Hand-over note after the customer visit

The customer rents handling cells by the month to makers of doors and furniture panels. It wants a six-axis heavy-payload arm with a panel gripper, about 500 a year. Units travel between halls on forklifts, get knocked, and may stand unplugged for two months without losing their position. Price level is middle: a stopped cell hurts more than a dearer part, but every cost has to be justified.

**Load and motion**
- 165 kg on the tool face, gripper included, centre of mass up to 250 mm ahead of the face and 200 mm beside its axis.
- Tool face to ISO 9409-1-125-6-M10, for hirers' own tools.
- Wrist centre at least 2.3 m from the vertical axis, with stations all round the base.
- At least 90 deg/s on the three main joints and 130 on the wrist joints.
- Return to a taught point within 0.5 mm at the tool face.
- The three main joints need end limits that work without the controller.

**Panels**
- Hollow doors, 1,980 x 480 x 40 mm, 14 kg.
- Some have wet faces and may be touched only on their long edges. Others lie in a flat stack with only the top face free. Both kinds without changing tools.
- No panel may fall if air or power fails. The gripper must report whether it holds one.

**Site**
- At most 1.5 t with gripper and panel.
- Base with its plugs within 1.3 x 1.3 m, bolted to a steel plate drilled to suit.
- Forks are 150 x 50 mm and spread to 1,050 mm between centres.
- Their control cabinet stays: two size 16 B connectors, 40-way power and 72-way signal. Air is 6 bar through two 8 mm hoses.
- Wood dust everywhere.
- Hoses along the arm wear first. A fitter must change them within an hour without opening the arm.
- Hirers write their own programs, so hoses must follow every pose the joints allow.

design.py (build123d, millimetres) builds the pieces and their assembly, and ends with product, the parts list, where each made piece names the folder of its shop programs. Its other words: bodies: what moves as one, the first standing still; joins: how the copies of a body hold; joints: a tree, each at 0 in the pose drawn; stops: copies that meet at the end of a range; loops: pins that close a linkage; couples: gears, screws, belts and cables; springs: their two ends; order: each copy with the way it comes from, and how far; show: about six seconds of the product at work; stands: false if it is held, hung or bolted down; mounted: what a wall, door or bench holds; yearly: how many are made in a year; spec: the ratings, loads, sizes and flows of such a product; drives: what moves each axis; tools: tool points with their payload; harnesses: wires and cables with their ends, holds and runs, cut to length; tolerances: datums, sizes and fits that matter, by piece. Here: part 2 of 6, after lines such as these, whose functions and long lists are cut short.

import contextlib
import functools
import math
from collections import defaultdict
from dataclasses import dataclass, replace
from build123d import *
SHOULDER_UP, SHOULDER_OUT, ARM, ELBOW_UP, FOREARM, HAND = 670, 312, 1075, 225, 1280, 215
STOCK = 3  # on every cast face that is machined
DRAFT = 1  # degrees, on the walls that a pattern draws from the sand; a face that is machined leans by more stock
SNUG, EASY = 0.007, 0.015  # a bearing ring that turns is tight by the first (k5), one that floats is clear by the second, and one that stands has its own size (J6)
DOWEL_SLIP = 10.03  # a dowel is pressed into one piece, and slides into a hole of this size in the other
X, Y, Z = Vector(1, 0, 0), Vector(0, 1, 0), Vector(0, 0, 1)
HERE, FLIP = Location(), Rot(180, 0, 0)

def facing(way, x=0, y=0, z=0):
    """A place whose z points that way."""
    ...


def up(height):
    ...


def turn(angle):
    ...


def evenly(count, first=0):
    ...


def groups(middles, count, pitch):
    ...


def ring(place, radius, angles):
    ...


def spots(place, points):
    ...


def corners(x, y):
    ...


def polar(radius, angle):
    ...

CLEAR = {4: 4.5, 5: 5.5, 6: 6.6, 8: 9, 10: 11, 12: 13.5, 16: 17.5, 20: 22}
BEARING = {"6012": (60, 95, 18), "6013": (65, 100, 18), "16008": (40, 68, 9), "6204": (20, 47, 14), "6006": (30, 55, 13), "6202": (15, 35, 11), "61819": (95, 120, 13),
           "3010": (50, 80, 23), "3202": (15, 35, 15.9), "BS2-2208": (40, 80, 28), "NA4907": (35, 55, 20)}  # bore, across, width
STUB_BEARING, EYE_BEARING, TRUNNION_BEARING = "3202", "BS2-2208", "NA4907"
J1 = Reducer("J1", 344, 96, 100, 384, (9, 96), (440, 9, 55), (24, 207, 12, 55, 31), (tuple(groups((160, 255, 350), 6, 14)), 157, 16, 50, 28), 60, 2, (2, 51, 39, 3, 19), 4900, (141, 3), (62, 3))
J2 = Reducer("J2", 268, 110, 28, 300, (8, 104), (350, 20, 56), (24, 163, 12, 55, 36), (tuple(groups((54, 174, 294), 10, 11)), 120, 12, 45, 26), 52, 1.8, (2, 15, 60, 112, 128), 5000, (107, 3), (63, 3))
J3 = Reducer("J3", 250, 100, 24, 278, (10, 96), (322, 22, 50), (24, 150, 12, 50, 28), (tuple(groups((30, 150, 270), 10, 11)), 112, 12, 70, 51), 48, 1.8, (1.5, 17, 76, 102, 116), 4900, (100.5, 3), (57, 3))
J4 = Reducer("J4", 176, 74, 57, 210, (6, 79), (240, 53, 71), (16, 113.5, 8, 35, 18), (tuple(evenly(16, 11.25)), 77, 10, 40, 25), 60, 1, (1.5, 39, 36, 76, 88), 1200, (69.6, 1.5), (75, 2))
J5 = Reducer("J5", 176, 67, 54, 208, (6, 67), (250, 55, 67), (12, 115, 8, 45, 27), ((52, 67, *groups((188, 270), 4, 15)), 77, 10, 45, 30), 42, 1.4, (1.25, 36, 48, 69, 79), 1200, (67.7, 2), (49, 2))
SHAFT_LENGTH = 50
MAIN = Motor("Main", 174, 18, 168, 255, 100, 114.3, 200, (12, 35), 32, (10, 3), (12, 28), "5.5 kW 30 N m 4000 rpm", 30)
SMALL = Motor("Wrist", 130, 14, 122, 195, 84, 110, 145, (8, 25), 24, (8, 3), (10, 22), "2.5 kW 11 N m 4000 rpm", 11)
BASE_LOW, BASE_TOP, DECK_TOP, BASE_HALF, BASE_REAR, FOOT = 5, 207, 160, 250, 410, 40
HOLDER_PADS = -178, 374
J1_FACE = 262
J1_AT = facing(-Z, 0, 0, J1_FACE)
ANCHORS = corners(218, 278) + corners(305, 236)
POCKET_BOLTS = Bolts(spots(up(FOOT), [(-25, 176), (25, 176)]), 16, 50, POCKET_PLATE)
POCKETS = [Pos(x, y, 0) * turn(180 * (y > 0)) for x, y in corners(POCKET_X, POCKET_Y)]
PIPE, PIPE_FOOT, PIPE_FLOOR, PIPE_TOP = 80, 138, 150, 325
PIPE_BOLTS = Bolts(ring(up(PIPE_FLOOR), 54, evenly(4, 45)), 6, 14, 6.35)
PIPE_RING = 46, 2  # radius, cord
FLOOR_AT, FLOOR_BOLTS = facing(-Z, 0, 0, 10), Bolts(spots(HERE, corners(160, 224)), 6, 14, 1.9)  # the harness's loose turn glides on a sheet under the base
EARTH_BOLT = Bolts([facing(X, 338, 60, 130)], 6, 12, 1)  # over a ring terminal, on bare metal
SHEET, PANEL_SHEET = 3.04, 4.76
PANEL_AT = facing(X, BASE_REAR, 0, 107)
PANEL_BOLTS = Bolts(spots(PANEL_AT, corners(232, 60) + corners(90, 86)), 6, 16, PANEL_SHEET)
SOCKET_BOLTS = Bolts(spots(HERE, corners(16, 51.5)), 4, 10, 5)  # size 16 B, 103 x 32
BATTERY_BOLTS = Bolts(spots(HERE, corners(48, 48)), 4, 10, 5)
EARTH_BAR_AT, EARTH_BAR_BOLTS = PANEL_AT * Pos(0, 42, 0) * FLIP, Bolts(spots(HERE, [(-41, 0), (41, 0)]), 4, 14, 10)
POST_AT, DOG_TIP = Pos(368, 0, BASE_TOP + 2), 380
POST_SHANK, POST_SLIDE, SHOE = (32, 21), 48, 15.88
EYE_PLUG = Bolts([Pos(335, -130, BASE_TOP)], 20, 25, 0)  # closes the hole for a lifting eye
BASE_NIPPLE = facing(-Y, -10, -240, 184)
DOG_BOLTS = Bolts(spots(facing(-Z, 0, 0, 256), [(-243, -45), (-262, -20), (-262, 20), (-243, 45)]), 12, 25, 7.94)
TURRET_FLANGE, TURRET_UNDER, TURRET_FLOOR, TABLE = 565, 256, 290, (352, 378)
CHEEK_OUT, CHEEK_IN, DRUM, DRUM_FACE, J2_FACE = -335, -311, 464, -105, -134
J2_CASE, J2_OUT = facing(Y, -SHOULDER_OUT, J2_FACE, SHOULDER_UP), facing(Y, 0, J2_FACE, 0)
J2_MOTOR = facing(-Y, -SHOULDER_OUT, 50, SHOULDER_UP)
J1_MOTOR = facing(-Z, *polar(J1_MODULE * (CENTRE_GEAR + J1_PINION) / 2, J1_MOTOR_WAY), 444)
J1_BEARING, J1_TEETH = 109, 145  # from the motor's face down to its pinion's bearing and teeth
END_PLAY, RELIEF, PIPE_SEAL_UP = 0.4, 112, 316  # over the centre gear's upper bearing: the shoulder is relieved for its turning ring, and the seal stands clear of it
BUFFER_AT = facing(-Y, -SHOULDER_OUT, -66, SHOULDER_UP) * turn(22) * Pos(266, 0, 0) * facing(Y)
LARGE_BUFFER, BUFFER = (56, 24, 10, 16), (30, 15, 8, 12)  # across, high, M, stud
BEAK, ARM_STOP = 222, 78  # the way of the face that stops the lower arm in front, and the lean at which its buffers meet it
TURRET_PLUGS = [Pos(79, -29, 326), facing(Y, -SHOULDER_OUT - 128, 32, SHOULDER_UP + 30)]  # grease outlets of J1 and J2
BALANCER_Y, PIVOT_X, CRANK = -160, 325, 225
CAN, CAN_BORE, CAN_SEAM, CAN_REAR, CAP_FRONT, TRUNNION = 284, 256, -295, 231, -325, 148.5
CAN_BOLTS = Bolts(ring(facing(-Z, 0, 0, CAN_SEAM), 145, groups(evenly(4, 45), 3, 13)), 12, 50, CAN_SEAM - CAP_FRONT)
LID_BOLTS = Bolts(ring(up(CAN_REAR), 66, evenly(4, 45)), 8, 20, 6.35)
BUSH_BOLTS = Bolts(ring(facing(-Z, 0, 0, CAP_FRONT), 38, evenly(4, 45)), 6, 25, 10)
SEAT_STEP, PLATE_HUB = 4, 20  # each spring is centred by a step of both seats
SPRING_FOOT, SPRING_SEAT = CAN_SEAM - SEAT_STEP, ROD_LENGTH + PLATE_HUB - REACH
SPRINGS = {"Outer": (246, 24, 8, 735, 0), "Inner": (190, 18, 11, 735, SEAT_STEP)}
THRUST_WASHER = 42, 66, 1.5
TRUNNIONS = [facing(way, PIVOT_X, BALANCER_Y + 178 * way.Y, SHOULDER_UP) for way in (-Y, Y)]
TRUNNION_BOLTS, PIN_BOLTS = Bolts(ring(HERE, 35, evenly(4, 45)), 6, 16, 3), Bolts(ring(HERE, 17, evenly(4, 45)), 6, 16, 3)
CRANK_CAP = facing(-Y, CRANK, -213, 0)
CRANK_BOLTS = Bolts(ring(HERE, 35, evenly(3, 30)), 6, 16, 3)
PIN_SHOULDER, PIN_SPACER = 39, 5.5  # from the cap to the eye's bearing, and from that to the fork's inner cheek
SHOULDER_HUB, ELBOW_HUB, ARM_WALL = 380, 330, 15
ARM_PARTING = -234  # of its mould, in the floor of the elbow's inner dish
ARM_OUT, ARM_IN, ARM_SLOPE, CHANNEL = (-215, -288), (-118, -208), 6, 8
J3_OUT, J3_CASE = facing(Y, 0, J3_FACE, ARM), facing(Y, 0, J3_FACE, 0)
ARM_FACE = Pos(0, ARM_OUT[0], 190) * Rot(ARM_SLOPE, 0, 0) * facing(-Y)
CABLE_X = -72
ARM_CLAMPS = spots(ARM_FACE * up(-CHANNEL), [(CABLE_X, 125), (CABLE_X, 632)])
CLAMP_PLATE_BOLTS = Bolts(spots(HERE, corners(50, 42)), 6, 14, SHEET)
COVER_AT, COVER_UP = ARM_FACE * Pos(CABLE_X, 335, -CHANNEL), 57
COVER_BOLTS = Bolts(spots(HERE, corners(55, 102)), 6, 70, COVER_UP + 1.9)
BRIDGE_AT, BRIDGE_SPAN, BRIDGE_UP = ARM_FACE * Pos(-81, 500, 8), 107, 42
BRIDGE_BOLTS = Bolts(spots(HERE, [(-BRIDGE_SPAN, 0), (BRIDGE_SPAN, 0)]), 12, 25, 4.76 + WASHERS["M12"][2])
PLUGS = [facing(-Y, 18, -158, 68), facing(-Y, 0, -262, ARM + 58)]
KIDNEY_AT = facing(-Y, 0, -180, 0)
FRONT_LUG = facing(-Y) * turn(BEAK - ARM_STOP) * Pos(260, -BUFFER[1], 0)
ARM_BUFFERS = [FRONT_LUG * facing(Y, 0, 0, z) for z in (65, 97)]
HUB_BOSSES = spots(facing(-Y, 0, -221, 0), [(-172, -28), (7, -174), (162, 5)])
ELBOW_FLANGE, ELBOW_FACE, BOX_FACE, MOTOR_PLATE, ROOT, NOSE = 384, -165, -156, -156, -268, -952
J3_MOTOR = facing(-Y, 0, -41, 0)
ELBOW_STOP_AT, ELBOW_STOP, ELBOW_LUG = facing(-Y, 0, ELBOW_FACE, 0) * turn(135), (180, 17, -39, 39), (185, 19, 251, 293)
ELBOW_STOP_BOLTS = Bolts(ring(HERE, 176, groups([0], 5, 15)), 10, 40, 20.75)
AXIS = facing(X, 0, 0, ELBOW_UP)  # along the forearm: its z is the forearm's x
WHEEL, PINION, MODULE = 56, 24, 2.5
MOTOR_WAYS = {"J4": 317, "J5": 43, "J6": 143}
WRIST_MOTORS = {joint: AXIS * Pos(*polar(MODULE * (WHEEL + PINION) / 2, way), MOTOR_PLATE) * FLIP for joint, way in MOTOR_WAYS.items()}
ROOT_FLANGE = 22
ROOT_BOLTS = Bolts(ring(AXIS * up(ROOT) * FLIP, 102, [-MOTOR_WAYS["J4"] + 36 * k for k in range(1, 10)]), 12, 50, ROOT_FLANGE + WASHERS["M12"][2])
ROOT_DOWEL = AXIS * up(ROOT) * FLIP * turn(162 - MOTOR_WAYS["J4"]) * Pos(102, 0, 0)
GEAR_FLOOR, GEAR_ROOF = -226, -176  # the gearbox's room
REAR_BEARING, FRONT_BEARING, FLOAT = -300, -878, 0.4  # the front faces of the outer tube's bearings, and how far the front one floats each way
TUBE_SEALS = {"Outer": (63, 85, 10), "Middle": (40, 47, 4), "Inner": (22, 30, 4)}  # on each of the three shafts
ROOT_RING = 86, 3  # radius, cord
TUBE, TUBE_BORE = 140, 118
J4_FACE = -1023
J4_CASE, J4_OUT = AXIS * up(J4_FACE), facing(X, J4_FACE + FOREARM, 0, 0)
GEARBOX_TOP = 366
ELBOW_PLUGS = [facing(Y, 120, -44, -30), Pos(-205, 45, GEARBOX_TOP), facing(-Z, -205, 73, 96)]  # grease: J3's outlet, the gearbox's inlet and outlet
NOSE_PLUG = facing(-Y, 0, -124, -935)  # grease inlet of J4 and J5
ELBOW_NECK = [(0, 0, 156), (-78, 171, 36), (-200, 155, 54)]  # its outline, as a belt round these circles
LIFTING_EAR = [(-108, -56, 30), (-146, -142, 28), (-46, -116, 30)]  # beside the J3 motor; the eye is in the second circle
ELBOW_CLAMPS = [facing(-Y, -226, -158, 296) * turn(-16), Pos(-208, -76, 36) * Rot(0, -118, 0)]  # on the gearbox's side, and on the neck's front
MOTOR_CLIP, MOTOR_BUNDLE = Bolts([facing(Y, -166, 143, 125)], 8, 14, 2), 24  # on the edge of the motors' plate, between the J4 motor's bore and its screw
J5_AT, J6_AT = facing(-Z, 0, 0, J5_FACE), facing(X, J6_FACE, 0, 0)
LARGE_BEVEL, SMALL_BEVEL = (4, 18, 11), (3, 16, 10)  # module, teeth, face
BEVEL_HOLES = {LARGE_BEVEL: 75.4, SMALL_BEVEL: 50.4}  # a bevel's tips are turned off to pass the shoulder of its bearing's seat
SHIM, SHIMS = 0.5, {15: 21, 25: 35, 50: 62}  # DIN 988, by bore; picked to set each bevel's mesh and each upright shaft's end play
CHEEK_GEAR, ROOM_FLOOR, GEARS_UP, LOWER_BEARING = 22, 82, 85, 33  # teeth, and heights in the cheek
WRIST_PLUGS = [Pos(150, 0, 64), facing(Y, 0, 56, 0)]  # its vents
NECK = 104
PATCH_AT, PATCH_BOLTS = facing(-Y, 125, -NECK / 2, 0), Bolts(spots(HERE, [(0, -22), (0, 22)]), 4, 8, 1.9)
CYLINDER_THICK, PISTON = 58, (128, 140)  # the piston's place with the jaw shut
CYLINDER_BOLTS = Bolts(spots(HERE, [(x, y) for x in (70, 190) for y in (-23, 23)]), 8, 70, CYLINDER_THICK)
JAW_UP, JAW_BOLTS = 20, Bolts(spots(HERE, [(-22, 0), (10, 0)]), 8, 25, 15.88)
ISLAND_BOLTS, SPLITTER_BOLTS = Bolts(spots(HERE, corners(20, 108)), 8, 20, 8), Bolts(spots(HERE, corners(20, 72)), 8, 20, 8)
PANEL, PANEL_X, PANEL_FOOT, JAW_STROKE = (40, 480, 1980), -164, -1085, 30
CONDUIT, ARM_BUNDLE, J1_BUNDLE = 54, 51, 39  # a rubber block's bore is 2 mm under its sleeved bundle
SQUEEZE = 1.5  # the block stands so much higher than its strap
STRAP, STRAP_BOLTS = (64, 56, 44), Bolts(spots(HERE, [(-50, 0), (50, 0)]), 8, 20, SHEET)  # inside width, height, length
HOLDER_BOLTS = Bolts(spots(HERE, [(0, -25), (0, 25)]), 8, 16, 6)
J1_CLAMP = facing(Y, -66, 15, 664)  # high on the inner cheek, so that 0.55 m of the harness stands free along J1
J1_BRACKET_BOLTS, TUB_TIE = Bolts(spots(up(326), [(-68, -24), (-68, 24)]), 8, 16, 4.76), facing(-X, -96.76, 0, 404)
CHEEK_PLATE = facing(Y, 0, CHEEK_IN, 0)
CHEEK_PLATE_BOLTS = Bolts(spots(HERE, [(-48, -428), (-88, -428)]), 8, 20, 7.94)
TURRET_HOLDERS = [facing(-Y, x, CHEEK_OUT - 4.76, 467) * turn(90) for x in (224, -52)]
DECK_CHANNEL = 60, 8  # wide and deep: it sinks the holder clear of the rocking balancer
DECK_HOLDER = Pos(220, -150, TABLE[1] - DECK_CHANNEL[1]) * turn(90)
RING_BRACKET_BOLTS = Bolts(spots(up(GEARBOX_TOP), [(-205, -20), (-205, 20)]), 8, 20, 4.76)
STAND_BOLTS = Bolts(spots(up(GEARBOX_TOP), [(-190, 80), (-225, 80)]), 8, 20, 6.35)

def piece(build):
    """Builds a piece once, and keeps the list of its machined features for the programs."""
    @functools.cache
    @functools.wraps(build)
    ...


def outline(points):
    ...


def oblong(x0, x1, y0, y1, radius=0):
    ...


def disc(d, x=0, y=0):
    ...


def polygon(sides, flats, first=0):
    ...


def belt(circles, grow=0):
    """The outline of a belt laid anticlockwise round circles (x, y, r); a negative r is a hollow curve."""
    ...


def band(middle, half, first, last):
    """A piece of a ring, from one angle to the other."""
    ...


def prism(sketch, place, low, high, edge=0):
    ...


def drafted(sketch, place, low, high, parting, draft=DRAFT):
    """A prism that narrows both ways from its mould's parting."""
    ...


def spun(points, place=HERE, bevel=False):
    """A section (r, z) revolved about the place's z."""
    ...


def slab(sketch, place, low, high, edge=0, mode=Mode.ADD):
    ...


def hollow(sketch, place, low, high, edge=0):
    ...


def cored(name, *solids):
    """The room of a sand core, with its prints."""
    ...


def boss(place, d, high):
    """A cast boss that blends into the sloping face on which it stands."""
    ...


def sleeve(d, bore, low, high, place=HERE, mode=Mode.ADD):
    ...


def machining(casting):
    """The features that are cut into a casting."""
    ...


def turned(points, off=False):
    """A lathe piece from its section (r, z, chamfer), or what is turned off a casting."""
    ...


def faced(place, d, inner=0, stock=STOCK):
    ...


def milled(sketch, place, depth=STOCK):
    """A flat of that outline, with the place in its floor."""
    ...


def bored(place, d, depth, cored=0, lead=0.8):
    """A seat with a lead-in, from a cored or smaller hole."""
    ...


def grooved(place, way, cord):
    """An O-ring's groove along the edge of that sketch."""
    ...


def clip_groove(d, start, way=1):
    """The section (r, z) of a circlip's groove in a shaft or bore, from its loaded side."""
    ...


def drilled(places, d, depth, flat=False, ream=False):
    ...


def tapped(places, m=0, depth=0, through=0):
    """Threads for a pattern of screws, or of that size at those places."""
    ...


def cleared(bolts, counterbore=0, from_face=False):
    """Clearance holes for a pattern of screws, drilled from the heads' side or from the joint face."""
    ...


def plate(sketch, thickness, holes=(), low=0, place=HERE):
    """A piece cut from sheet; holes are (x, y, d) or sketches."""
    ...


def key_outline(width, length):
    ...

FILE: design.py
@piece
def make_stator(m):
    with BuildPart() as stator:
        outer, inner, front, rear = m.body / 2 - 9, round(0.28 * m.body), -m.flange - 4, 62 - m.length
        add(spun([(inner, front - 18), (inner + 4, front - 18), (inner + 4, front, 6), (outer - 6, front, 6), (outer - 6, front - 18), (outer, front - 18),
                  (outer, rear + 18), (outer - 6, rear + 18), (outer - 6, rear, 6), (inner + 4, rear, 6), (inner + 4, rear + 18), (inner, rear + 18)]))
    return stator.part


@piece
def make_rotor(m):
    width, proud = m.key
    with BuildPart() as rotor:
        add(spun([(0, -m.length - 14), (5, -m.length - 14), (5, -m.length), (m.shaft / 2 + 1.5, -m.length), (m.shaft / 2 + 1.5, 6), (m.shaft / 2, 6), (m.shaft / 2, SHAFT_LENGTH, 1), (0, SHAFT_LENGTH)], bevel=True))
        slab(disc(2 * round(0.28 * m.body) - 2), HERE, 80 - m.length, -m.flange - 22)
        slab(disc(m.body - 44), HERE, 48 - m.length, 52 - m.length)  # brake disc
        slab(disc(m.cap - 36), HERE, -m.length - 14, -m.length - 12)  # code wheel
        slab(key_outline(width, 36), facing(X, m.shaft / 2 - 2, 0, 29), 0, 2 + proud)
        tapped([up(SHAFT_LENGTH)], *m.thread)
    return rotor.part


@piece
def make_brake(m):
    outer, hub, rear = m.body / 2 - 9, m.shaft / 2 + 8, 16 - m.length
    with BuildPart() as brake:
        add(spun([(hub, rear), (outer, rear), (outer, rear + 42), (hub, rear + 42), (hub, rear + 36.2), (outer - 11, rear + 36.2), (outer - 11, rear + 31.8), (hub, rear + 31.8)]))
    return brake.part


@piece
def make_encoder_board(m):
    with BuildPart() as board:
        slab(disc(m.cap - 22), HERE, -m.length - 19, -m.length - 17.4)
        slab(disc(5), ring(HERE, m.cap / 2 - 14.5, evenly(3)), -m.length - 18, -m.length)
        slab(oblong(-7, 7, -7, 7), spots(HERE, [(-12, 0), (12, 8)]), -m.length - 21, -m.length - 18)
    return board.part


@piece
def make_encoder_cap(m):
    with BuildPart() as cap:
        slab(polygon(8, m.cap), HERE, -m.length - 44, -m.length)
        chamfer(cap.faces().sort_by(Axis.Z)[0].edges(), 4)
        slab(disc(20), m.sockets()[1], -18, 0)
        hollow(disc(m.cap - 10), HERE, -m.length - 38, -m.length)
    return cap.part


# ================================================================ connectors and cable holders
LEVER_PIVOT, EARTH_PITCH = (34, 22), 8


@piece
def make_socket():
    """Bulkhead housing of a size 16 B heavy-duty connector, with the pivots of its two levers."""
    with BuildPart() as socket:
        extrude(oblong(-23, 23, -58, 58, 4), 5)
        slab(oblong(-21, 21, -46, 46, 5), HERE, 5, 28)
        slab(disc(7, *LEVER_PIVOT), [turn(a) * facing(X) for a in (0, 180)], -25, 25)
        hollow(disc(CLEAR[SOCKET_BOLTS.m]), SOCKET_BOLTS.places, 0, 5)
        hollow(oblong(-17, 17, -41, 41, 3), HERE, 0, 8)
    return socket.part


@piece
def make_hood():
    with BuildPart() as hood:
        slab(outline([(-46, 28), (46, 28), (46, 62, 6), (34, 100, 6), (-34, 100, 6), (-46, 62, 6)]), facing(X), -21, 21)
        slab(disc(6, 30, 37.5), [turn(a) * facing(X) for a in (0, 180)], -25, 25)
        slab(polygon(6, 36), HERE, 100, 116)
        slab(disc(32), HERE, 116, 130)
        hollow(disc(24), HERE, 40, 130)
    return hood.part


@piece
def make_hood_lever():
    """It swings on the socket, and hooks over the hood's pins."""
    hook = outline([(48, 17, 3), (48, 38, 3), (40, 46, 5), (24, 48, 2), (24, 43, 2), (36, 40, 3), (34, 31, 3), (26, 28, 4), (26, 17, 4)])
    with BuildPart() as lever:
        slab(hook, [facing(X, x) for x in (-22.7, 21.2)], 0, 1.5)
        slab(oblong(46.5, 48, 24, 35), facing(X), -22, 22)
        hollow(disc(7, *LEVER_PIVOT), facing(X), -23, 23)
    return lever.part


@piece
def make_earth_bar():
    """Eight screw terminals; the wires come in from +z."""
    with BuildPart() as bar:
        extrude(oblong(-47, 47, -5, 5), EARTH_BAR_BOLTS.grip)
        hollow(disc(CLEAR[EARTH_BAR_BOLTS.m]), EARTH_BAR_BOLTS.places, 0, EARTH_BAR_BOLTS.grip)
        terminals = [Pos(x, 0, 5) for x in groups([0], 8, EARTH_PITCH)]
        hollow(disc(4.5), terminals, -3, 5)
        slab(disc(6), [at * facing(Y) for at in terminals], 5, 8)
    return bar.part


@piece
def make_battery_case():
    with BuildPart() as case:
        extrude(oblong(-55, 55, -55, 55, 6), 5)
        slab(oblong(-42, 42, -42, 42, 16), HERE, -66, 0)
        hollow(disc(34.4), spots(HERE, corners(18, 18)), -62, 5)
        hollow(disc(CLEAR[BATTERY_BOLTS.m]), BATTERY_BOLTS.places, 0, 5)
    return case.part


@piece
def make_battery_lid():
    with BuildPart() as lid:
        slab(oblong(-42, 42, -42, 42, 16), HERE, 5, 14)
        slab(disc(10), spots(HERE, corners(18, 18)), -0.5, 5)  # contacts
    return lid.part


@piece
def make_cell():
    with BuildPart() as cell:
        add(spun([(0, 0), (17, 0, 1), (17, 60, 1), (4, 60), (4, 61.5), (0, 61.5)]))
    return cell.part


@piece
def make_union():
    """Bulkhead push-in union for 8 mm hose."""
    with BuildPart() as union:
        add(spun([(3, -18), (6, -18), (6, 0), (7, 0), (7, 22), (3, 22)]))
        slab(Face(polygon(6, 19).outer_wire(), [disc(8).outer_wire()]), HERE, 0, 6)
    return union.part


@piece
def make_cable_block(bore):
    width, height, length = STRAP
    with BuildPart() as block:
        slab(outline([(-width / 2, 0), (width / 2, 0), (width / 2, height + SQUEEZE, 4), (-width / 2, height + SQUEEZE, 4)]), facing(-Y), -length / 2, length / 2)
        slab(oblong(4 - width / 2, width / 2 - 4, -2, 2), spots(HERE, [(0, -length / 2 - 2), (0, length / 2 + 2)]), 4, height + SHEET)  # lips
        hollow(disc(bore, 0, height / 2), facing(-Y), -length, length)
    return block.part


@piece
def make_holder(height):
    """A hinged clamp for the conduit, whose axis runs along y at that height."""
    outer = height - 7
    with BuildPart() as holder:
        extrude(oblong(-24, 24, -33, 33, 6), 6)
        slab(oblong(-22, 22, -14, 14, 3), HERE, 5, 20)
        slab(disc(2 * outer, 0, height), facing(-Y), -18, 18, 2)
        slab(oblong(-30, 30, -12, 12, 3), HERE, height + outer - 14, height + outer + 6, 2)  # latch
        slab(disc(15), spots(facing(-Y), [(-outer, height + 12), (outer, height + 12)]), -13, 13)  # hinge and catch
        hollow(oblong(-22, 22, -7, 7, 2), HERE, height + outer + 2, height + outer + 7)
        hollow(disc(2 * outer - 16, 0, height), facing(-Y), -19, 19)
        hollow(disc(9), HOLDER_BOLTS.places, 0, 6)
    return holder.part


@piece
def make_holder_jaws(height, length):
    """The insert that grips the conduit: plain, or a ball with two spouts."""
    r, seat = CONDUIT / 2, height - 15
    half = [(r + 4, length / 2), (r + 4, 32), (seat, 20)] if length > 60 else [(seat, length / 2)]
    with BuildPart() as jaws:
        add(spun([(r, -length / 2), *[(a, -b) for a, b in half], *half[::-1], (r, length / 2)], facing(-Y, 0, 0, height)))
    return jaws.part


@piece
def make_hose_clip():
    with BuildPart() as clip:
        sleeve(CONDUIT + 10.4, CONDUIT + 8, 0, 11)
        slab(disc(10, 0, 5.5), facing(Y, 0, 0, 11) * Pos(CONDUIT / 2 + 9.5, 0, 0), -13, 13)
    return clip.part


@piece
def make_p_clip(bore):
    with BuildPart() as clip:
        extrude(oblong(-8, bore / 2 + 14, -9, 9), 2)
        slab(disc(bore + 4, bore / 2 + 12, bore / 2 + 2.5), facing(-Y), -9, 9)
        hollow(disc(bore, bore / 2 + 12, bore / 2 + 2.5), facing(-Y), -9, 9)
        hollow(disc(9), HERE, 0, 2)
    return clip.part


# ================================================================ air parts
@piece
def make_slot_nut():
    with BuildPart() as nut:
        slab(oblong(-6.8, 6.8, -10, 10, 1), HERE, -11, -4.3)
        tapped([up(-4.3)], 8, through=6.7)
    return nut.part


CYLINDER_PORTS, CYLINDER_SWITCH = [facing(Y, x, 74, 20) for x in (130, 195)], Pos(PISTON[1] + 9, 13, CYLINDER_THICK)
JAW_AT = facing(X, PANEL[1] / 2, 0, JAW_UP) * turn(-90)


@piece
def make_cylinder_body(bore, rod, spare):
    """Guided compact cylinder; it lies on z = 0 and pushes along +x."""
    axis = facing(X, 0, 0, CYLINDER_THICK / 2)
    with BuildPart() as body:
        slab(oblong(-60, 60, 0, CYLINDER_THICK, 4), facing(X), 45, 215)
        hollow(disc(bore), axis, PISTON[0] - spare, PISTON[1] + JAW_STROKE)
        hollow(disc(rod + 0.1), axis, PISTON[1], 215)
        hollow(disc(20.1), spots(axis, [(-42, 0), (42, 0)]), 45, 215)
        hollow(oblong(45, 215, -3, 3), spots(up(CYLINDER_THICK), [(0, y) for y in (-50, -13, 13, 50)]), -4, 0)  # switch slots
        hollow(disc(9), CYLINDER_BOLTS.places, 0, CYLINDER_THICK)
        slab(disc(12), CYLINDER_PORTS, -15, 0)
    return body.part


@piece
def make_cylinder_rod(bore, d, _):
    axis = facing(X, 0, 0, CYLINDER_THICK / 2)
    with BuildPart() as rod:
        slab(oblong(-58, 58, 2, CYLINDER_THICK - 2, 4), facing(X), 228, 240)
        slab(disc(d), axis, PISTON[0], 229)
        slab(disc(bore - 0.1), axis, *PISTON)
        slab(disc(20), spots(axis, [(-42, 0), (42, 0)]), 90, 229)
        tapped(JAW_BOLTS.at(JAW_AT).places, JAW_BOLTS.m, through=12)
    return rod.part


@piece
def make_cylinder_switch():
    """It lies in a slot over the piston's magnet, and has one output for open and one for shut on the panel."""
    with BuildPart() as switch:
        slab(oblong(-20, 20, -3, 3, 1), HERE, -4, 7)
    return switch.part


@piece
def make_sensor():
    """Diffuse optical switch, M12."""
    with BuildPart() as sensor:
        add(spun([(0, -14), (6, -14), (6, 0), (5, 0), (5, 24), (0, 24)]))
        extrude(polygon(6, 17), 4)
    return sensor.part


@piece
def make_block_sensor():
    """Diffuse optical switch in a block; its lead comes out of the M12 neck."""
    with BuildPart() as sensor:
        slab(disc(12), HERE, -14, 0)
        slab(oblong(-16, 16, -16, 16, 3), HERE, 0, 36, 1)
        hollow(oblong(-11, 11, -11, 11, 2), HERE, 35, 36)  # window
    return sensor.part


@piece
def make_cup_stem():
    with BuildPart() as stem:
        add(spun([(2, -20), (6, -20), (6, 0), (11, 0), (11, 22), (6, 22), (6, 44), (15, 44), (15, 66), (2, 66)]))
    return stem.part


@piece
def make_cup():
    with BuildPart() as cup:
        add(spun([(2, 66), (24, 66, 4), (27, 76, 2), (22, 82, 2), (31, 94), (31, 100), (27, 100), (16, 84), (2, 80)]))
    return cup.part


ISLAND_PORTS = {"clamps": [facing(-X, -50, y, 34) for y in (-70, -45)], "cups": [facing(X, 50, y, z) for y in (-70, -45, -20) for z in (22, 46)],
                "supply": [facing(Z, x, 80, 74) for x in (-22, 0, 22)], "inputs": [facing(-X, -50, y, z) for z in (22, 46) for y in (-15, 10, 35, 60)] + [facing(X, 50, 20, 34)]}
SPLITTER_PORTS = {"supply": [facing(Z, x, 30, 62) for x in (-12, 12)], "upper": [facing(Y, x, 72, z) for z in (22, 38) for x in (-6.5, 6.5)],
                  "lower": [facing(-Y, x, -72, z) for z in (22, 38) for x in (-6.5, 6.5)]}  # one gallery shuts the jaws, one opens them


@piece
def make_valve_island():
    with BuildPart() as island:
        extrude(oblong(-38, 38, -118, 118, 4), 8)
        slab(oblong(-38, 38, -96, 96, 3), HERE, 8, 62)
        slab(oblong(-32, 32, -9, 9, 2), spots(HERE, [(0, y) for y in range(-55, 60, 22)]), 62, 80)
        slab(disc(13), [port for side in ISLAND_PORTS.values() for port in side], -13, 0)
        hollow(disc(9), ISLAND_BOLTS.places, 0, 8)
    return island.part


@piece
def make_splitter():
    with BuildPart() as splitter:
        extrude(oblong(-30, 30, -82, 82, 4), 8)
        slab(oblong(-24, 24, -60, 60, 3), HERE, 8, 50)
        slab(disc(12), [port for side in SPLITTER_PORTS.values() for port in side], -13, 0)
        hollow(disc(9), SPLITTER_BOLTS.places, 0, 8)
    return splitter.part


@piece
def make_panel():
    with BuildPart() as panel:
        Box(*PANEL, align=(Align.CENTER, Align.CENTER, Align.MIN))
        fillet(panel.edges().filter_by(Axis.Z), 3)
    return panel.part


# ================================================================ base
def base_plan(wall, rear=372):
    side = [(-290 + wall, -125, 40), (-215 + wall / 2, -BASE_HALF + wall, 30), (186 - wall / 2, -BASE_HALF + wall, 20), (216 - wall / 2, -215 + wall, 20), (rear, -215 + wall, 5)]
    return outline(side + [(x, -y, r) for x, y, r in side[::-1]])


@piece
def make_base():
    with BuildPart() as base:
        body = drafted(base_plan(0), HERE, BASE_LOW, DECK_TOP, BASE_LOW)
        add(body.fillet(4, body.faces().sort_by(Axis.Z)[-1].edges()))
        slab(oblong(345, BASE_REAR, -BASE_HALF, BASE_HALF, 8), HERE, BASE_LOW, BASE_TOP)
        slab(outline([(285, 150), (350, 150), (350, BASE_TOP - 4), (322, BASE_TOP - 4, 10)]), facing(-Y), -200, 200)
        add([drafted(oblong(-76, 76, -77, 77, 14), at, -STOCK, FOOT, BASE_LOW) for at in spots(HERE, corners(270, 229))])
        add(spun([(0, 150), (243, 150), (243, DECK_TOP + 1), (226, DECK_TOP + 8, 24), (225, BASE_TOP + STOCK), (0, BASE_TOP + STOCK)]))
        slab(oblong(-16, 16, 140, 204, 15), facing(-Y, -10, 0, 0), 200, 240)  # grease boss
        add([drafted(oblong(x - 20, x + 20, -BASE_HALF - 4, BASE_HALF + 4), HERE, BASE_LOW, 152, BASE_LOW) for x in HOLDER_PADS])
        hollow(oblong(-55, 55, 146, 170, 10), facing(-Y, -10, 0, 0), 240, 260)
        cored("room", drafted(base_plan(14), HERE, BASE_LOW, 144, BASE_LOW) - prism(disc(412), HERE, 134, 150), drafted(base_plan(14, 338), HERE, -45, BASE_LOW, BASE_LOW, 3))
        cored("panel", prism(oblong(338, 396, -186, 186, 10), HERE, 24, 189), prism(oblong(361, 396, -214, 214, 8), HERE, 24, 189), prism(oblong(-205, 205, -70, 70, 12), PANEL_AT, -20, 1),
              drafted(oblong(BASE_REAR - 20, 480, -225, 225), HERE, BASE_LOW, 190, BASE_LOW, 2) & prism(oblong(BASE_REAR, 490, -230, 230), HERE, 0, 200))
        slab(oblong(-14, 14, -14, 20, 8), EARTH_BOLT.places, -22, 0)
        slab(disc(30), FLOOR_BOLTS.at(FLOOR_AT).places, -24, 0)
        cup = J1.body / 2 - STOCK  # its groove leads the grease under the reducer
        cored("cup", spun([(0, 130), (PIPE / 2 - STOCK, 130), (PIPE / 2 - STOCK, PIPE_FLOOR + STOCK), (cup, PIPE_FLOOR + STOCK), (cup, BASE_TOP + STOCK), (cup - 4, 250), (0, 250)]),
              prism(oblong(-17, -3, -199, -180, 4), HERE, PIPE_FLOOR + STOCK, 190))
        slab(disc(44), EYE_PLUG.places, -40, 0)
        slab(oblong(-32, 34, -82, 82, 10), POST_AT, -14, STOCK)
        with machining(base):
            drilled(spots(up(DECK_TOP), corners(185, 200)), 6.8, 24)  # drains
            for x, y in corners(270, 229):
                milled(oblong(-88, 88, -88, 88, 12), facing(-Z, x, y, 0))
            faced(up(BASE_TOP), 470, J1.body - 20)
            bored(up(BASE_TOP), J1.body + 0.1, 44, J1.body - 2 * STOCK)
            faced(up(PIPE_FLOOR), 136, 50)
            bored(up(PIPE_FLOOR), PIPE + 0.1, 17, PIPE - 2 * STOCK, 0)
            tapped(J1.case_bolts(J1_AT))
            grooved(up(PIPE_FLOOR), disc(2 * PIPE_RING[0]), PIPE_RING[1])
            tapped(PIPE_BOLTS)
            drilled(spots(up(FOOT), ANCHORS), 24, FOOT + 1)
            tapped([p for pocket in POCKETS for p in POCKET_BOLTS.at(pocket).places], 16, through=FOOT)
            tapped(PANEL_BOLTS)
            milled(oblong(-42, 44, -92, 92, 10), POST_AT)
            milled(key_outline(POST_SHANK[0] + 0.2, 2 * POST_SLIDE + POST_SHANK[0]), POST_AT * up(-POST_SHANK[1]), POST_SHANK[1])
            tapped(EYE_PLUG)
            tapped([facing(-Y, x, -BASE_HALF - 3, z) for x in HOLDER_PADS for z in (74, 134)], 10, 10)
            tapped(EARTH_BOLT)
            tapped(FLOOR_BOLTS.at(FLOOR_AT).places, FLOOR_BOLTS.m, through=24)
            tapped([BASE_NIPPLE], 10, 12)
            drilled([BASE_NIPPLE], 5, 44)
    return base.part


# ================================================================ turret
def deck_channel():
    """It runs across the table, from its rear edge to the tub."""
    wide, deep = DECK_CHANNEL
    return prism(oblong(-wide / 2, wide / 2, -50, 120), DECK_HOLDER, 0, 2 * deep, 3)


@piece
def make_turret():
    side, shoulder = facing(-Y), facing(-Y, -SHOULDER_OUT, 0, SHOULDER_UP)  # their z is -y
    rim, under, (table_low, table_top) = TURRET_FLANGE / 2, TURRET_UNDER - STOCK, TABLE
    with BuildPart() as turret:
        # flange, tub, ribs and table
        add(spun([(0, under), (rim, under), (rim - 2, 284, 6), (240, 289), (235, 295), (235, table_low + 1), (0, table_low + 1)]))
        slab(outline([(-350, -180, 20), (-150, CHEEK_OUT, 20), (258, CHEEK_OUT, 12), (258, 130, 60), (130, 285, 60), (-150, 285, 60), (-350, 110, 40)]), HERE, table_low, table_top, 5)
        edges = {x: -math.sqrt((rim - 8) ** 2 - x * x) for x in (-110, -44, 22, 90, 156)}
        add([prism(outline([(y + 70, 276), (y + 70, table_low + 7), (CHEEK_OUT + 6, table_low + 7), (y + 2, 276)]), facing(X, x, 0, 0), -8, 8, 4) for x, y in edges.items()])
        add([prism(outline([(225, 276), (rim - 10, 276), (reach, table_low + 7), (225, table_low + 7)]), turn(way) * side, -9, 9, 4)
             for way, reach in ((205, 372), (170, 340), (318, 335), (0, 256), (55, 270), (125, 312))])
        slab(oblong(225, 285, 262, table_low + 8), turn(90) * side, -9, 9)
        add(spun([(0, TURRET_FLOOR), (217, TURRET_FLOOR, 6), (217, 390), (0, 390)], bevel=True), mode=Mode.SUBTRACT)
        add(spun([(0, 280), (140, 280), (140, 316, 7), (100, 326), (0, 326)], bevel=True))  # dome over the centre gear
        slab(oblong(-90, 90, -90, 90, 18), J1_MOTOR, -STOCK, 22)  # tower for the J1 motor
        add(spun([(0, 20), (86, 20), (86, 22), (72, 22, 12), (72, 160), (0, 160)], J1_MOTOR))
        # the two cheeks that carry the balancer
        outer = outline([(-158, 360), (258, 360), (258, 470, 60), (404, 672, 50), (338, 750, 50), (-114, 510, 20), (-114, 420, 10), (-158, 388)])
        slab(outer, side, -CHEEK_IN, -CHEEK_OUT, 4)
        slab(disc(122, PIVOT_X, SHOULDER_UP), side, -CHEEK_IN, 338 + STOCK)
        slab(oblong(-52, 52, -30, 30, 10), spots(side, [(119, 537)]), 330, 340, 2)
        slab(oblong(-46, 46, -17, 17, 8), spots(side, [(-66, 366), (212, 366)]), 330, 340, 2)
        inner = outline([(180, 360), (258, 360), (258, 470, 60), (404, 672, 50), (338, 745, 50), (-150, 740), (-150, 630), (70, 630, 50), (195, 570, 50), (195, 470, 40)])
        slab(inner, side, -15, 9, 4)
        slab(disc(122, PIVOT_X, SHOULDER_UP), side, -18 - STOCK, 9)
        # shoulder drum on its pedestal
        add(spun([(0, DRUM_FACE), (DRUM / 2 - 1.5, DRUM_FACE), (DRUM / 2, DRUM_FACE + 1.5), (DRUM / 2, -76, 5), (184, -66, 12), (176, 32, 26), (0, 32)], shoulder * FLIP))
        slab(oblong(-92, 92, -92, 92, 18), shoulder, -50 - STOCK, -20)
        crown = Pos(-SHOULDER_OUT, 0, SHOULDER_UP)  # a flat and a rib that it stands on while its flange is milled
        slab(oblong(-54, 54, DRUM_FACE + 1, -78, 6), crown, 200, DRUM / 2 + 2)
        slab(oblong(-9, 9, -84, 10, 6), crown, 170, DRUM / 2 + 2)
        slab(outline([(-345, 370), (-180, 370), (-130, 520), (-455, 520), (-524, 466), (-505, 440, 10), (-368, 396, 10)]), side, 78, 101)
        slab(outline([(190, 0), (298, 0, 3), (298, 36, 8), (190, 70)]), shoulder * turn(BEAK), 50, 103)
        slab(outline([(228, 0), (298, 0, 3), (298, 36, 8), (228, 36)]), shoulder * turn(BEAK), 100, 112)
        slab(band(215, 14, 192, 264), shoulder, 100, 3 - DRUM_FACE)  # pad for a stop that narrows J2's range
        slab(outline([(-345, 370), (-215, 370), (-200, 560), (-420, 560)]), side, -26, -6)
        slab(outline([(-345, 370), (-325, 370), (-400, 550), (-420, 550)]), side, -10, 85)
        slab(outline([(-235, 370), (-218, 370), (-203, 550), (-220, 550)]), side, -10, 85)
        slab(outline([(-95, 370), (-95, 445), (-108, 445), (-150, 370)]), facing(X, -255, 0, 0), -8, 8)
        slab(outline([(170, -60), (215, -60), (298, -14, 4), (298, 0), (170, 0)]), BUFFER_AT * facing(-Y, -266, 0, 0), -34, 22)
        hollow(disc(52, -168, 452), side, 70, 110)
        hollow(oblong(-310, -250, -62, -10, 20), HERE, table_low - 1, table_top + 1)
        add(deck_channel(), mode=Mode.SUBTRACT)
        cored("drum", spun([(0, -160), (174, -160), (174, -81), (147, -81), (147, -40), (158, -30), (158, 14, 9), (54, 14), (54, 85), (0, 85)], shoulder * FLIP, True))
        cored("gear room", spun([(0, 205), (164, 205), (169, under), (169, J1_FACE - STOCK), (126, J1_FACE - STOCK), (126, 302, 2), (47, 302), (47, 360), (0, 360)], bevel=True),
              spun([(0, -40), (54, -40), (54, J1_BEARING - 20), (47, J1_BEARING - 2), (47, 172), (0, 172)], J1_MOTOR))
        hollow(disc(44, PIVOT_X, SHOULDER_UP), side, -30, 350)
        with machining(turret):
            drilled(spots(up(table_top), [(-200, -235), (215, -260), (-215, 200), (-270, -175)]), 6.8, 28)  # drains
            drilled(spots(side * up(340), [(94, 535), (146, 535)]), 8.5, 31)
            below = facing(-Z, 0, 0, TURRET_UNDER)
            faced(below, TURRET_FLANGE + 20, 320)
            bored(below, J1.carrier + 0.05, J1_FACE - TURRET_UNDER, 240)
            bored(facing(-Z, 0, 0, 302), BEARING["61819"][1] + 2 * EASY, 13 + END_PLAY, 94, 0.5)  # the turret slides over the standing ring
            bored(facing(-Z, 0, 0, PIPE_SEAL_UP - 1), RELIEF, 1, 94, 0)
            bored(facing(-Z, 0, 0, PIPE_SEAL_UP), 100, 11, 94, 0)
            cleared(J1.out_bolts(J1_AT), from_face=True)
            tapped(DOG_BOLTS)
            milled(oblong(-93, 93, -93, 93, 12), J1_MOTOR * FLIP)
            bored(J1_MOTOR * FLIP, MAIN.pilot + 0.05, 5, 108)
            bored(J1_MOTOR * up(J1_BEARING - 10) * FLIP, 100, 28, 94, 0)
            tapped(MAIN.bolts(J1_MOTOR).places, 12, through=22)
            bored(shoulder * up(-DRUM_FACE), J2.flange[0] + 4, 27, 280, 0)
            bored(shoulder * up(78), J2.body + 0.05, 50, 294)
            tapped(J2.case_bolts(J2_CASE))
            tapped(ring(shoulder * up(-DRUM_FACE), 215, [0, 12, 26]), 10, 16)
            tapped(ring(shoulder * up(3 - DRUM_FACE), 215, [197, 212, 227, 242, 257]), 10, 16)
            tapped(ring(shoulder * up(3 - DRUM_FACE), 213, [202.5, 206.5]), 5, 10)
            milled(oblong(-102, 102, -102, 102, 12), J2_MOTOR * FLIP)
            bored(J2_MOTOR * FLIP, MAIN.pilot + 0.05, 37, 108)
            tapped(MAIN.bolts(J2_MOTOR))
            for trunnion in TRUNNIONS:
                faced(trunnion, 140, 30)
                bored(trunnion, 50, 28, 44)
                tapped(TRUNNION_BOLTS.at(trunnion))
            tapped(spots(side * up(340), [(x + step, 364) for x in (-66, 216) for step in (-25, 0, 25)]), 10, 14)
            tapped([p * up(-4.76) for holder in TURRET_HOLDERS for p in HOLDER_BOLTS.at(holder).places], 8, 14)
            tapped([p * up(-24) * FLIP for p in CHEEK_PLATE_BOLTS.at(CHEEK_PLATE).places], 8, through=24)
            tapped(HOLDER_BOLTS.at(DECK_HOLDER).places, HOLDER_BOLTS.m, through=DECK_HOLDER.position.Z - table_low)
            tapped(J1_BRACKET_BOLTS)
            tapped(STRAP_BOLTS.at(J1_CLAMP).places, STRAP_BOLTS.m, through=24)
            tapped(TURRET_PLUGS[:1], 10, through=24)
            tapped(TURRET_PLUGS[1:], 10, through=18)
            tapped([BUFFER_AT], LARGE_BUFFER[2], LARGE_BUFFER[3] + 3)
    return turret.part


# ================================================================ balancer
def lugs(reach=160):
    """The four corners that take the cap's screws; the two sides that cross the mould's parting have draft."""
    r = CAN / 2
    less = r * math.tan(math.radians(DRAFT))
    return (outline([(r + 0.5, 0), (r - less, r), (less - r, r), (-r - 0.5, 0), (less - r, -r), (r - less, -r)]) & disc(2 * reach)).face()

@piece
def make_balancer_housing():
    r, inner, front = CAN / 2, CAN_BORE / 2, CAN_SEAM - STOCK
    with BuildPart() as housing:
        add(spun([(0, front), (r - 0.5, front), (r - 0.5, CAN_SEAM + 30), (r, 170, 120), (r - 12, CAN_REAR - 3, 30), (84, CAN_REAR - 3), (82, CAN_REAR + STOCK), (0, CAN_REAR + STOCK)]))
        add(prism(lugs(), HERE, front, CAN_SEAM + 72) & spun([(0, front), (170, front), (170, CAN_SEAM + 38), (138, CAN_SEAM + 70), (0, CAN_SEAM + 70)]))
        slab(disc(84), facing(X), -TRUNNION - STOCK, TRUNNION + STOCK)
        add(spun([(0, 100), (18, 100), (17, 132, 3), (0, 132)], facing(-Y, -78, 0, 40)))  # vent boss
        cored("can", spun([(0, front - 115), (inner - STOCK, front - 70), (inner - STOCK, CAN_SEAM + 10), (inner, CAN_SEAM + 16), (inner, 195, 30), (inner - 8, CAN_REAR - 14, 10),
                           (50, CAN_REAR - 14), (50, 310), (0, 328)]), spun([(0, -200), (24.5, -190), (24.5, 190), (0, 200)], facing(X)))
        with machining(housing):
            turned([(0, front - 1), (165, front - 1), (165, CAN_SEAM), (inner, CAN_SEAM, 1), (inner, CAN_SEAM + 16), (0, CAN_SEAM + 16)], off=True)
            turned([(0, CAN_REAR), (90, CAN_REAR), (90, CAN_REAR + STOCK + 1), (0, CAN_REAR + STOCK + 1)], off=True)
            for way in (X, -X):
                faced(facing(way, TRUNNION * way.X), 100, 24)
                bored(facing(way, TRUNNION * way.X), THRUST_WASHER[1] + 0.2, 1, 49, 0)
                bored(facing(way, (TRUNNION - 1) * way.X), 55 - 2 * SNUG, 24, 49, 0.5)
            tapped(CAN_BOLTS)
            tapped(LID_BOLTS.places, 8, through=14)
    return housing.part


@piece
def make_balancer_cap():
    top, spigot, (outer, inner) = CAN_SEAM + 5, CAN_BORE / 2 - 0.1, (across / 2 + 0.5 for across, *_ in SPRINGS.values())
    floor = SPRING_FOOT - SEAT_STEP
    with BuildPart() as cap:
        plate(lugs(), 38.1, low=CAP_FRONT - 1.6)
        with machining(cap):
            turned([(0, CAP_FRONT - 5), (165, CAP_FRONT - 5), (165, CAP_FRONT), (0, CAP_FRONT)], off=True)
            turned([(0, CAP_FRONT - 1), (28, CAP_FRONT - 1), (28, floor), (inner, floor), (inner, SPRING_FOOT, 1), (outer, SPRING_FOOT), (outer, top, 1),
                    (spigot, top, 1), (spigot, CAN_SEAM), (165, CAN_SEAM), (165, top + 5), (0, top + 5)], off=True)
            cleared(CAN_BOLTS)
            tapped(BUSH_BOLTS)
    return cap.part


# ================================================================ lower arm
ARM_CURVES = [(0, 0, SHOULDER_HUB / 2), (CRANK, 0, 55), (348, 345, -300), (498, 705, -450), (0, ARM, ELBOW_HUB / 2), (993, 720, 1200)]


@piece
def make_lower_arm():
    side, along = facing(-Y), facing(X)
    top = 190 + (ARM_OUT[0] - ARM_OUT[1]) / math.tan(math.radians(ARM_SLOPE))
    shoulder, elbow = facing(Y), facing(Y, 0, 0, ARM)
    low_bosses, top_bosses = spots(ARM_FACE, [(-187, 242), (26, 242)]), spots(side * up(8 - ARM_OUT[1]), [(-164, 912), (45, 912)])

    def flank_view(outside, inside):
        return outline([(ARM_OUT[0] + outside, -250), (ARM_IN[0] - inside, -250), (ARM_IN[0] - inside, 240, 200), (-100 - inside, 330, 200), (-100 - inside, 450, 300),
                        (ARM_IN[1] - inside, 895, 200), (ARM_IN[1] - inside, 1300), (ARM_OUT[1] + outside, 1300), (ARM_OUT[1] + outside, top, 300), (ARM_OUT[0] + outside, 190, 300)])

    with BuildPart() as arm:
        add(drafted(belt(ARM_CURVES), side, 90, 300, -ARM_PARTING))
        slab(flank_view(0, 0), along, -300, 300, mode=Mode.INTERSECT)
        fillet([e for e in arm.edges() if sorted(abs(f.normal_at().Y) < 0.03 for f in arm.faces() if e in f.edges()) == [False, True]], 9)
        # bosses, lugs and the channel for the cables
        add([boss(at, 38, 8) for at in low_bosses + [at * up(-8) for at in top_bosses]])
        add([boss(at * up(-8), 38, 8) & drafted(belt(ARM_CURVES, -0.3), side, 200, 320, 200) for at in BRIDGE_BOLTS.at(BRIDGE_AT).places])
        slab(disc(104, CRANK), side, 200, 216)
        add(drafted(oblong(-21, 21, -23, 23, 6), side * turn(96) * Pos(262, 0, 0), 66, 125, 125))  # J2's stop lugs
        slab(outline([(-17, 0, 3), (-17, -56, 6), (23, -56, 6), (23, 0, 3)]), FRONT_LUG, 48, 150)
        slab(outline([(-80, 0), (-80, -56), (23, -56, 6), (23, 0, 3)]), FRONT_LUG, 126, 160)
        (middle, half, *ends), hub = ELBOW_LUG, side * Pos(0, ARM, 0)  # J3's
        add(spun([(middle - half, 215), (middle + half, 215), (middle + half - 1, 169), (middle - half + 1, 169)], hub) & drafted(outline([(0, 0), *(polar(300, a) for a in ends)]), hub, 169, 215, 215))
        add(drafted(oblong(-153, 7, 49, 691, 24), ARM_FACE, -CHANNEL, 1, 1, 8), mode=Mode.SUBTRACT)
        slab(disc(2 * 140), shoulder, -130, ARM_IN[0] + 0.5)
        add(spun([(0, -220), (153, -220), (152, ARM_IN[1] + STOCK), (0, ARM_IN[1] + STOCK)], elbow))
        # dishes for the bolt rings
        add(spun([(0, -225), (174, -225), (172, ARM_OUT[0]), (141, -163, 6), (103, -163), (97, -150, 5), (0, -150)], shoulder), mode=Mode.SUBTRACT)
        add(spun([(0, -300), (152, -300), (150, ARM_OUT[1]), (132, -269, 6), (96, -269), (90, -250, 6), (0, -250)], elbow), mode=Mode.SUBTRACT)
        add(spun([(0, -110), (173.5, -110), (173, -125), (131.3, -125), (131, -131), (102, -131), (99, -137), (0, -137)], shoulder), mode=Mode.SUBTRACT)
        add(spun([(0, -200), (122.5, -200), (122, -212), (96, -212), (88, ARM_PARTING, 6), (0, ARM_PARTING)], elbow), mode=Mode.SUBTRACT)
        add([drafted(disc(33), plug, -13, 0, -13, 2) for plug in PLUGS])
        add([spun([(0, -58), (17, -58), (18, 0, 2), (0, 0)], at) for at in HUB_BOSSES])
        hollow(oblong(166, 300, -140, 140), side, 138, 182)  # fork for the balancer's eye
        slab(disc(46, CRANK), side, 130, 140.5 + STOCK)
        # the room inside, and the holes that hold its core
        room = belt(ARM_CURVES, -ARM_WALL).cut(disc(366), disc(322, 0, ARM), oblong(152, 400, -400, 400)).faces().sort_by(SortBy.AREA)[-1]
        cored("room", prism(room, side, 90, 300) & prism(flank_view(ARM_WALL + CHANNEL - 2, ARM_WALL), along, -300, 300),
              *(drafted(disc(94), at, top, 200, 200, 2) for at, top in zip(spots(side, [(-78, 390), (-78, 740)]), (60, 130))))
        slab(kidney(4), KIDNEY_AT, -22, 5)
        hollow(kidney(0), KIDNEY_AT, 0, 45)
        with machining(arm):
            drilled(PLUGS, 8.5, 32)
            drilled([facing(-Y, CABLE_X, -230, 390), facing(-Y, CABLE_X, -267, 740)], 6.8, 20)  # drains
            inward, outward = facing(Y, 0, ARM_IN[0], 0), facing(-Y, 0, -160, 0)
            bored(inward, 352, 10, 250, 0)
            bored(inward * up(-10), J2.carrier + 0.05, 6, 190)
            faced(elbow * up(ARM_IN[1]), 324, 230)
            bored(elbow * up(ARM_IN[1]), J3.carrier + 0.05, 7, 180)
            faced(outward, 272, 196)
            faced(facing(-Y, 0, -266, ARM), 254, 182)
            cleared(J2.out_bolts(J2_OUT), from_face=True)
            cleared(J3.out_bolts(J3_OUT), from_face=True)
            faced(CRANK_CAP, 94, stock=8)
            deep = PIN_SHOULDER + BEARING[EYE_BEARING][2] + PIN_SPACER
            bored(CRANK_CAP, 50.03, deep)
            bored(CRANK_CAP * up(-deep), BEARING[EYE_BEARING][0] + 0.03, 96 - deep, lead=0)
            tapped(CRANK_BOLTS.at(CRANK_CAP))
            tapped(PLUGS[:1], 10, through=21)
            tapped(PLUGS[1:], 10, through=28)
            tapped(HUB_BOSSES, 10, 14)
            tapped(ARM_BUFFERS, BUFFER[2], BUFFER[3] + 2)
            tapped([at * up(8) for at in low_bosses] + top_bosses, 10, 14)
            tapped(BRIDGE_BOLTS.at(BRIDGE_AT))
            tapped([p for at in ARM_CLAMPS for p in CLAMP_PLATE_BOLTS.at(at).places] + COVER_BOLTS.at(COVER_AT).places, 6, through=14)
            tapped([p for at in ARM_CLAMPS for p in STRAP_BOLTS.at(at).places], 8, through=14)
    return arm.part


def kidney(grow):
    """The core hole above the shoulder's bolt ring."""
    middle, half, first, last = 157, 15 + grow, 66, 116
    tips = [Vector(*polar(middle, a)) + Vector(*polar(half, a + way)) for a, way in ((first, -90), (last, 90))]
    outer, inner = ([polar(r, a) for a in (first, (first + last) / 2, last)] for r in (middle + half, middle - half))
    return Face(Wire([Edge.make_three_point_arc(*arc) for arc in (outer, (outer[2], tips[1], inner[2]), inner[::-1], (inner[0], tips[0], outer[0]))]))


# ================================================================ elbow housing and forearm
@piece
def make_elbow_housing():
    side, drum = facing(-Y), facing(Y)
    pinions = ring(AXIS, MODULE * (WHEEL + PINION) / 2, sorted(MOTOR_WAYS.values()))  # of J5, J6 and J4
    with BuildPart() as housing:
        add(spun([(0, ELBOW_FACE - STOCK), (ELBOW_FLANGE / 2, ELBOW_FACE - STOCK), (ELBOW_FLANGE / 2 + 0.3, BOX_FACE), (ELBOW_FLANGE / 2, -143, 4), (164, -138, 8), (160, -52, 22), (0, -52)], drum))
        add(drafted(oblong(-90, 90, -90, 90, 18), drum, -60, -41 + STOCK, -60))
        add(drafted(oblong(156, 203, -42, 42, 6), side * turn(292), 135, 160, -BOX_FACE))  # pads for J3's zero marks
        add(drafted(oblong(150, 196, -22, 22, 4), side * turn(242), 90, -BOX_FACE, -BOX_FACE))
        slab(belt(LIFTING_EAR), side, 48, 70, 5)
        # a hollow neck carries the gearbox on the drum; its core is held through the inner wall
        slab(belt(ELBOW_NECK), side, 44, -BOX_FACE, 24)
        slab(outline([(-165, -60), (-84, -60), (-84, -46), (-153, 0), (-165, 0)]), HERE, 118, 204, 5)
        # the gearbox flares from the forearm's root to the motors' plate, with a dome over each pinion
        gearbox = spun([(0, ROOT - STOCK), (119, ROOT - STOCK), (119, -252, 40), (138, -170), (0, -170)], AXIS)
        gearbox += [spun([(0, front), (52, front, 22), (61, -170), (0, -170)], at) for at, front in zip(pinions, (-242, -226, ROOT + 1))]
        room = outline([(-220, 125, 12), (-180, 48, 8), (-152, 92), (-112, 136), (-72, 164, 8), (-90, 188, 8), (-220, 188, 20)])
        cored("neck", prism(room, side, 66, 134, 6) - gearbox, spun([(0, -20), (14, -20), (16, 30), (16, 70), (0, 70)], side * Pos(-100, 168, 0)))
        add(gearbox)
        slab(outline([(143, 141, 30), (143, -139, 30), (0, -139, 30), (-150, -12, 30), (-150, 141, 30)]), AXIS, -178, MOTOR_PLATE + STOCK)
        slab(oblong(-245, -172, -45, 105, 16), HERE, 322, GEARBOX_TOP, 5)
        slab(oblong(-64, 64, -25, 25, 20), ELBOW_CLAMPS[0], -26, 0, 4)
        slab(oblong(-26, 58, -20, 20, 16), ELBOW_CLAMPS[0], -62, -10)
        slab(oblong(-64, 64, -25, 25, 20), ELBOW_CLAMPS[1], -26, 0, 4)
        slab(disc(24), ELBOW_PLUGS[2], -12, 0)
        slab(oblong(-24, 26, -48, 44, 10), side * Pos(-165, 171, 0) * turn(-48), 112, 161, 4)  # pad with the J3 mark
        cored("drum", spun([(0, -215), (132, -215), (136, ELBOW_FACE - STOCK), (136, -116), (144, -108, 6), (144, -68, 12), (54, -68), (54, -41 + STOCK), (51, 5), (0, 5)], drum))
        slab(disc(34), MAIN.bolts(J3_MOTOR).places, -34, -20)
        cored("gear room", spun([(0, -376), (74, -370), (74, GEAR_FLOOR), (80, GEAR_FLOOR + 6), (80, GEAR_ROOF), (0, GEAR_ROOF)], AXIS),
              *(spun([(0, floor), (39, floor, 5), (42, -180), (SMALL.pilot / 2 - STOCK, -179), (SMALL.pilot / 2 - STOCK, -133), (0, -133)], at) for at, floor in zip(pinions, (GEAR_FLOOR, -211, -259))),
              spun([(0, -225), (12, -225, 3), (24, -205), (0, -205)], pinions[1]))
        with machining(housing):
            face = facing(-Y, 0, ELBOW_FACE, 0)
            faced(face, ELBOW_FLANGE + 20, 256)
            bored(face, J3.body + 0.05, 48, 272)
            tapped(J3.case_bolts(J3_CASE))
            tapped(ELBOW_STOP_BOLTS.at(ELBOW_STOP_AT))
            tapped(ring(ELBOW_STOP_AT, 176, evenly(24)[3:-2]), 10, 14)
            milled(oblong(-100, 100, -100, 100, 12), J3_MOTOR * FLIP)
            bored(J3_MOTOR * FLIP, MAIN.pilot + 0.05, 28, 108)
            tapped(MAIN.bolts(J3_MOTOR))
            front = AXIS * up(ROOT) * FLIP
            faced(front, 258, 130)
            bored(front, 154, GEAR_FLOOR + 2 - ROOT, 148)
            grooved(front, disc(2 * ROOT_RING[0]), ROOT_RING[1])
            tapped(ROOT_BOLTS)
            drilled([ROOT_DOWEL], 10, 11, ream=True)
            milled(oblong(-160, 15, -8, 151, 12), AXIS * up(MOTOR_PLATE))
            milled(oblong(5, 153, -139, 151, 12), AXIS * up(MOTOR_PLATE))
            for motor in WRIST_MOTORS.values():
                bored(motor * FLIP, SMALL.pilot + 0.05, 22, SMALL.pilot - 2 * STOCK, 0)
            tapped([p for motor in WRIST_MOTORS.values() for p in SMALL.bolts(motor).places], 8, 13)
            tapped(RING_BRACKET_BOLTS.places + STAND_BOLTS.places, 8, 18)
            tapped([side * Pos(*LIFTING_EAR[1][:2], 48) * FLIP], 16, through=22)
            tapped([p for at in ELBOW_CLAMPS for p in STRAP_BOLTS.at(at).places], 8, 15)
            tapped(MOTOR_CLIP)
            for plug, wall in zip(ELBOW_PLUGS, (24, 48, 23)):
                tapped([plug], 10, through=wall)
    return housing.part


@piece
def make_forearm():
    r, bore, nose_seat, back = TUBE / 2, TUBE_BORE / 2, (J4.body + 0.05) / 2, ROOT - ROOT_FLANGE
    (_, across, width), (_, seal, seal_width) = BEARING["6012"], TUBE_SEALS["Outer"]
    tight, easy, core = across / 2 - SNUG, (across + EASY) / 2, seal / 2 - STOCK
    rear_seal, front_seal = REAR_BEARING - 2 - seal_width, FRONT_BEARING + width + 2 + seal_width
    bead = lambda z: [(r, z + 22, 10), (r + 9, z + 8, 10), (r + 9, z - 8, 10), (r, z - 22, 10)]
    with BuildPart() as forearm:
        add(spun([(0, ROOT + 11), (80, ROOT + 11), (80, ROOT + STOCK), (118, ROOT + STOCK), (118, back - STOCK), (87, back - STOCK), (87, back - 6), (r + 4, ROOT - 50, 30), *bead(-358), *bead(-832),
                  (r + 1, -874, 30), (100, -918, 10), (124, -924, 6), (124, NOSE - STOCK), (0, NOSE - STOCK)]))
        add([spun([(0, 60), (17.6, 60), (17, 84, 2), (0, 84)], facing(Y, 0, 0, x)) for x in (-775, -603, -440)])
        cored("bore", spun([(0, ROOT + 96), (44, ROOT + 80), (44, REAR_BEARING + 3), (core, REAR_BEARING + 3), (core, -318), (bore, -336), (bore, -824), (core, -842), (core, -862), (44, -862),
                            (44, -888), (64, -890), (90, -926), (90, NOSE - 60), (0, NOSE - 92)]))
        with machining(forearm):
            turned([(0, ROOT + 12), (125, ROOT + 12), (125, ROOT), (76.98, ROOT), (76.98, ROOT + 8, 1), (tight, ROOT + 8, 0.8), (tight, REAR_BEARING),
                    (seal / 2, REAR_BEARING, 0.8), (seal / 2, rear_seal), (0, rear_seal)], off=True)
            turned([(0, NOSE - 4), (130, NOSE - 4), (130, NOSE), (nose_seat, NOSE, 0.8), (nose_seat, NOSE + 9), (easy, NOSE + 9), (easy, FRONT_BEARING + width + FLOAT),
                    (seal / 2, FRONT_BEARING + width + FLOAT, 0.8), (seal / 2, front_seal), (0, front_seal)], off=True)
            for groove in (clip_groove(across, REAR_BEARING + width), clip_groove(across, FRONT_BEARING - FLOAT, -1)):
                turned([(44, groove[0][1]), *groove[1:3], (44, groove[3][1])], off=True)
            turned([(87, back), (125, back), (125, back - 6), (87, back - 6)], off=True)  # the washers' seat
            drilled([AXIS.inverse() * ROOT_DOWEL * FLIP], DOWEL_SLIP, 12, ream=True)
            cleared(ROOT_BOLTS.at(AXIS.inverse()), from_face=True)
            tapped(J4.case_bolts(up(J4_FACE)))
            tapped([facing(Y, 0, 84, x) for x in (-775, -603, -440)], 10, 15)
            tapped([NOSE_PLUG], 10, through=35)
    return forearm.part


# ================================================================ wrist
@piece
def make_wrist_body():
    neck, face = facing(X), J4_FACE + FOREARM
    with BuildPart() as body:
        add(spun([(0, 0), (48, 0), (48, 58, 20), (64, 100, 30), (64, 195, 30), (67, 232), (0, 232)], neck))
        hollow(outline([(50, NECK / 2), (180, NECK / 2), (200, 66), (50, 66)]), [HERE, FLIP], -70, 70)
        add(spun([(0, 228), (67, 228), (67, 232), (104, 232, 5), (106, face + 4 + STOCK), (0, face + 4 + STOCK)], neck))
        add(spun([(0, -74 - STOCK), (104, -74 - STOCK), (102, -50, 8), (88, -40, 3), (56, -40, 3), (56, 40, 6), (50, 57 + STOCK), (0, 57 + STOCK)]))
        slab(oblong(-18, 18, 235, face + 3, 3), [neck * turn(a) * facing(X) for a in (141, 244)], 95, 110)  # pads for the zero marks
        slab(band(100, 6.5, 247, 273), HERE, -72, -52)
        cored("gear room", spun([(0, 20), (35, 20), (35, 44), (37, 44), (37, 66), (42, 70), (43, 180), (48, 200), (48, 225), (54, face + 10), (54, face + 70), (0, face + 90)], neck),
              spun([(0, -150), (37, -136), (37, -44), (35, -44), (35, -38), (43, -34), (43, 23, 6), (22, 29), (22, 100), (0, 108)]))
        with machining(body):
            back, below = facing(X, face + 4), facing(-Z, 0, 0, -74)
            faced(back, 230, 90)
            bored(back, J4.carrier + 0.05, 4, 90)
            bored(facing(X, 70), 80, 29 - SHIM, 74, 0)
            bored(facing(X, 41 + SHIM), BEVEL_HOLES[LARGE_BEVEL], 12, 70, 0)
            cleared(J4.out_bolts(J4_OUT), from_face=True)
            faced(below, 226, 56)
            bored(below, J5.carrier + 0.05, 4, 56)
            bored(J5_AT, 80, 29 - SHIM, 74)
            bored(facing(-Z, 0, 0, -41 - SHIM), BEVEL_HOLES[LARGE_BEVEL], 12, 70, 0)
            cleared(J5.out_bolts(J5_AT), from_face=True)
            faced(up(57), 120, 28)
            bored(up(57), 55, 57 - LOWER_BEARING, 44)
            bored(up(LOWER_BEARING), BEVEL_HOLES[SMALL_BEVEL], 8, 44, 0)
            tapped(PATCH_BOLTS.at(PATCH_AT))
            for plug, wall in zip(WRIST_PLUGS, (22, 14)):
                tapped([plug], 10, through=wall)
    return body.part


def yoke_section(inner, outer, widths):
    """The poles of half a section, which meets the mould's parting with draft at both ends."""
    start, across = Vector(inner[0], 0, inner[1]), Vector(outer[0] - inner[0], 0, outer[1] - inner[1])
    depth, slope = across.length, math.tan(math.radians(2 * DRAFT))
    near, far = [(0, 0), *((k * widths[0] * slope, k * widths[0]) for k in (0.5, 1))], [*((depth - k * widths[2] * slope, k * widths[2]) for k in (1, 0.5)), (depth, 0)]
    return [start + across * (u / depth) + Y * y for u, y in (*near, (0.55 * depth, widths[1]), *far)]


def spans(points):
    """The four poles of each span of the cubic spline that these points steer."""
    thirds = [(a + (b - a) / 3, b - (b - a) / 3) for a, b in zip(points, points[1:])]
    joints = [points[0], *((a[1] + b[0]) / 2 for a, b in zip(thirds, thirds[1:])), points[-1]]
    return [[first, *middle, last] for first, middle, last in zip(joints, thirds, joints[1:])]
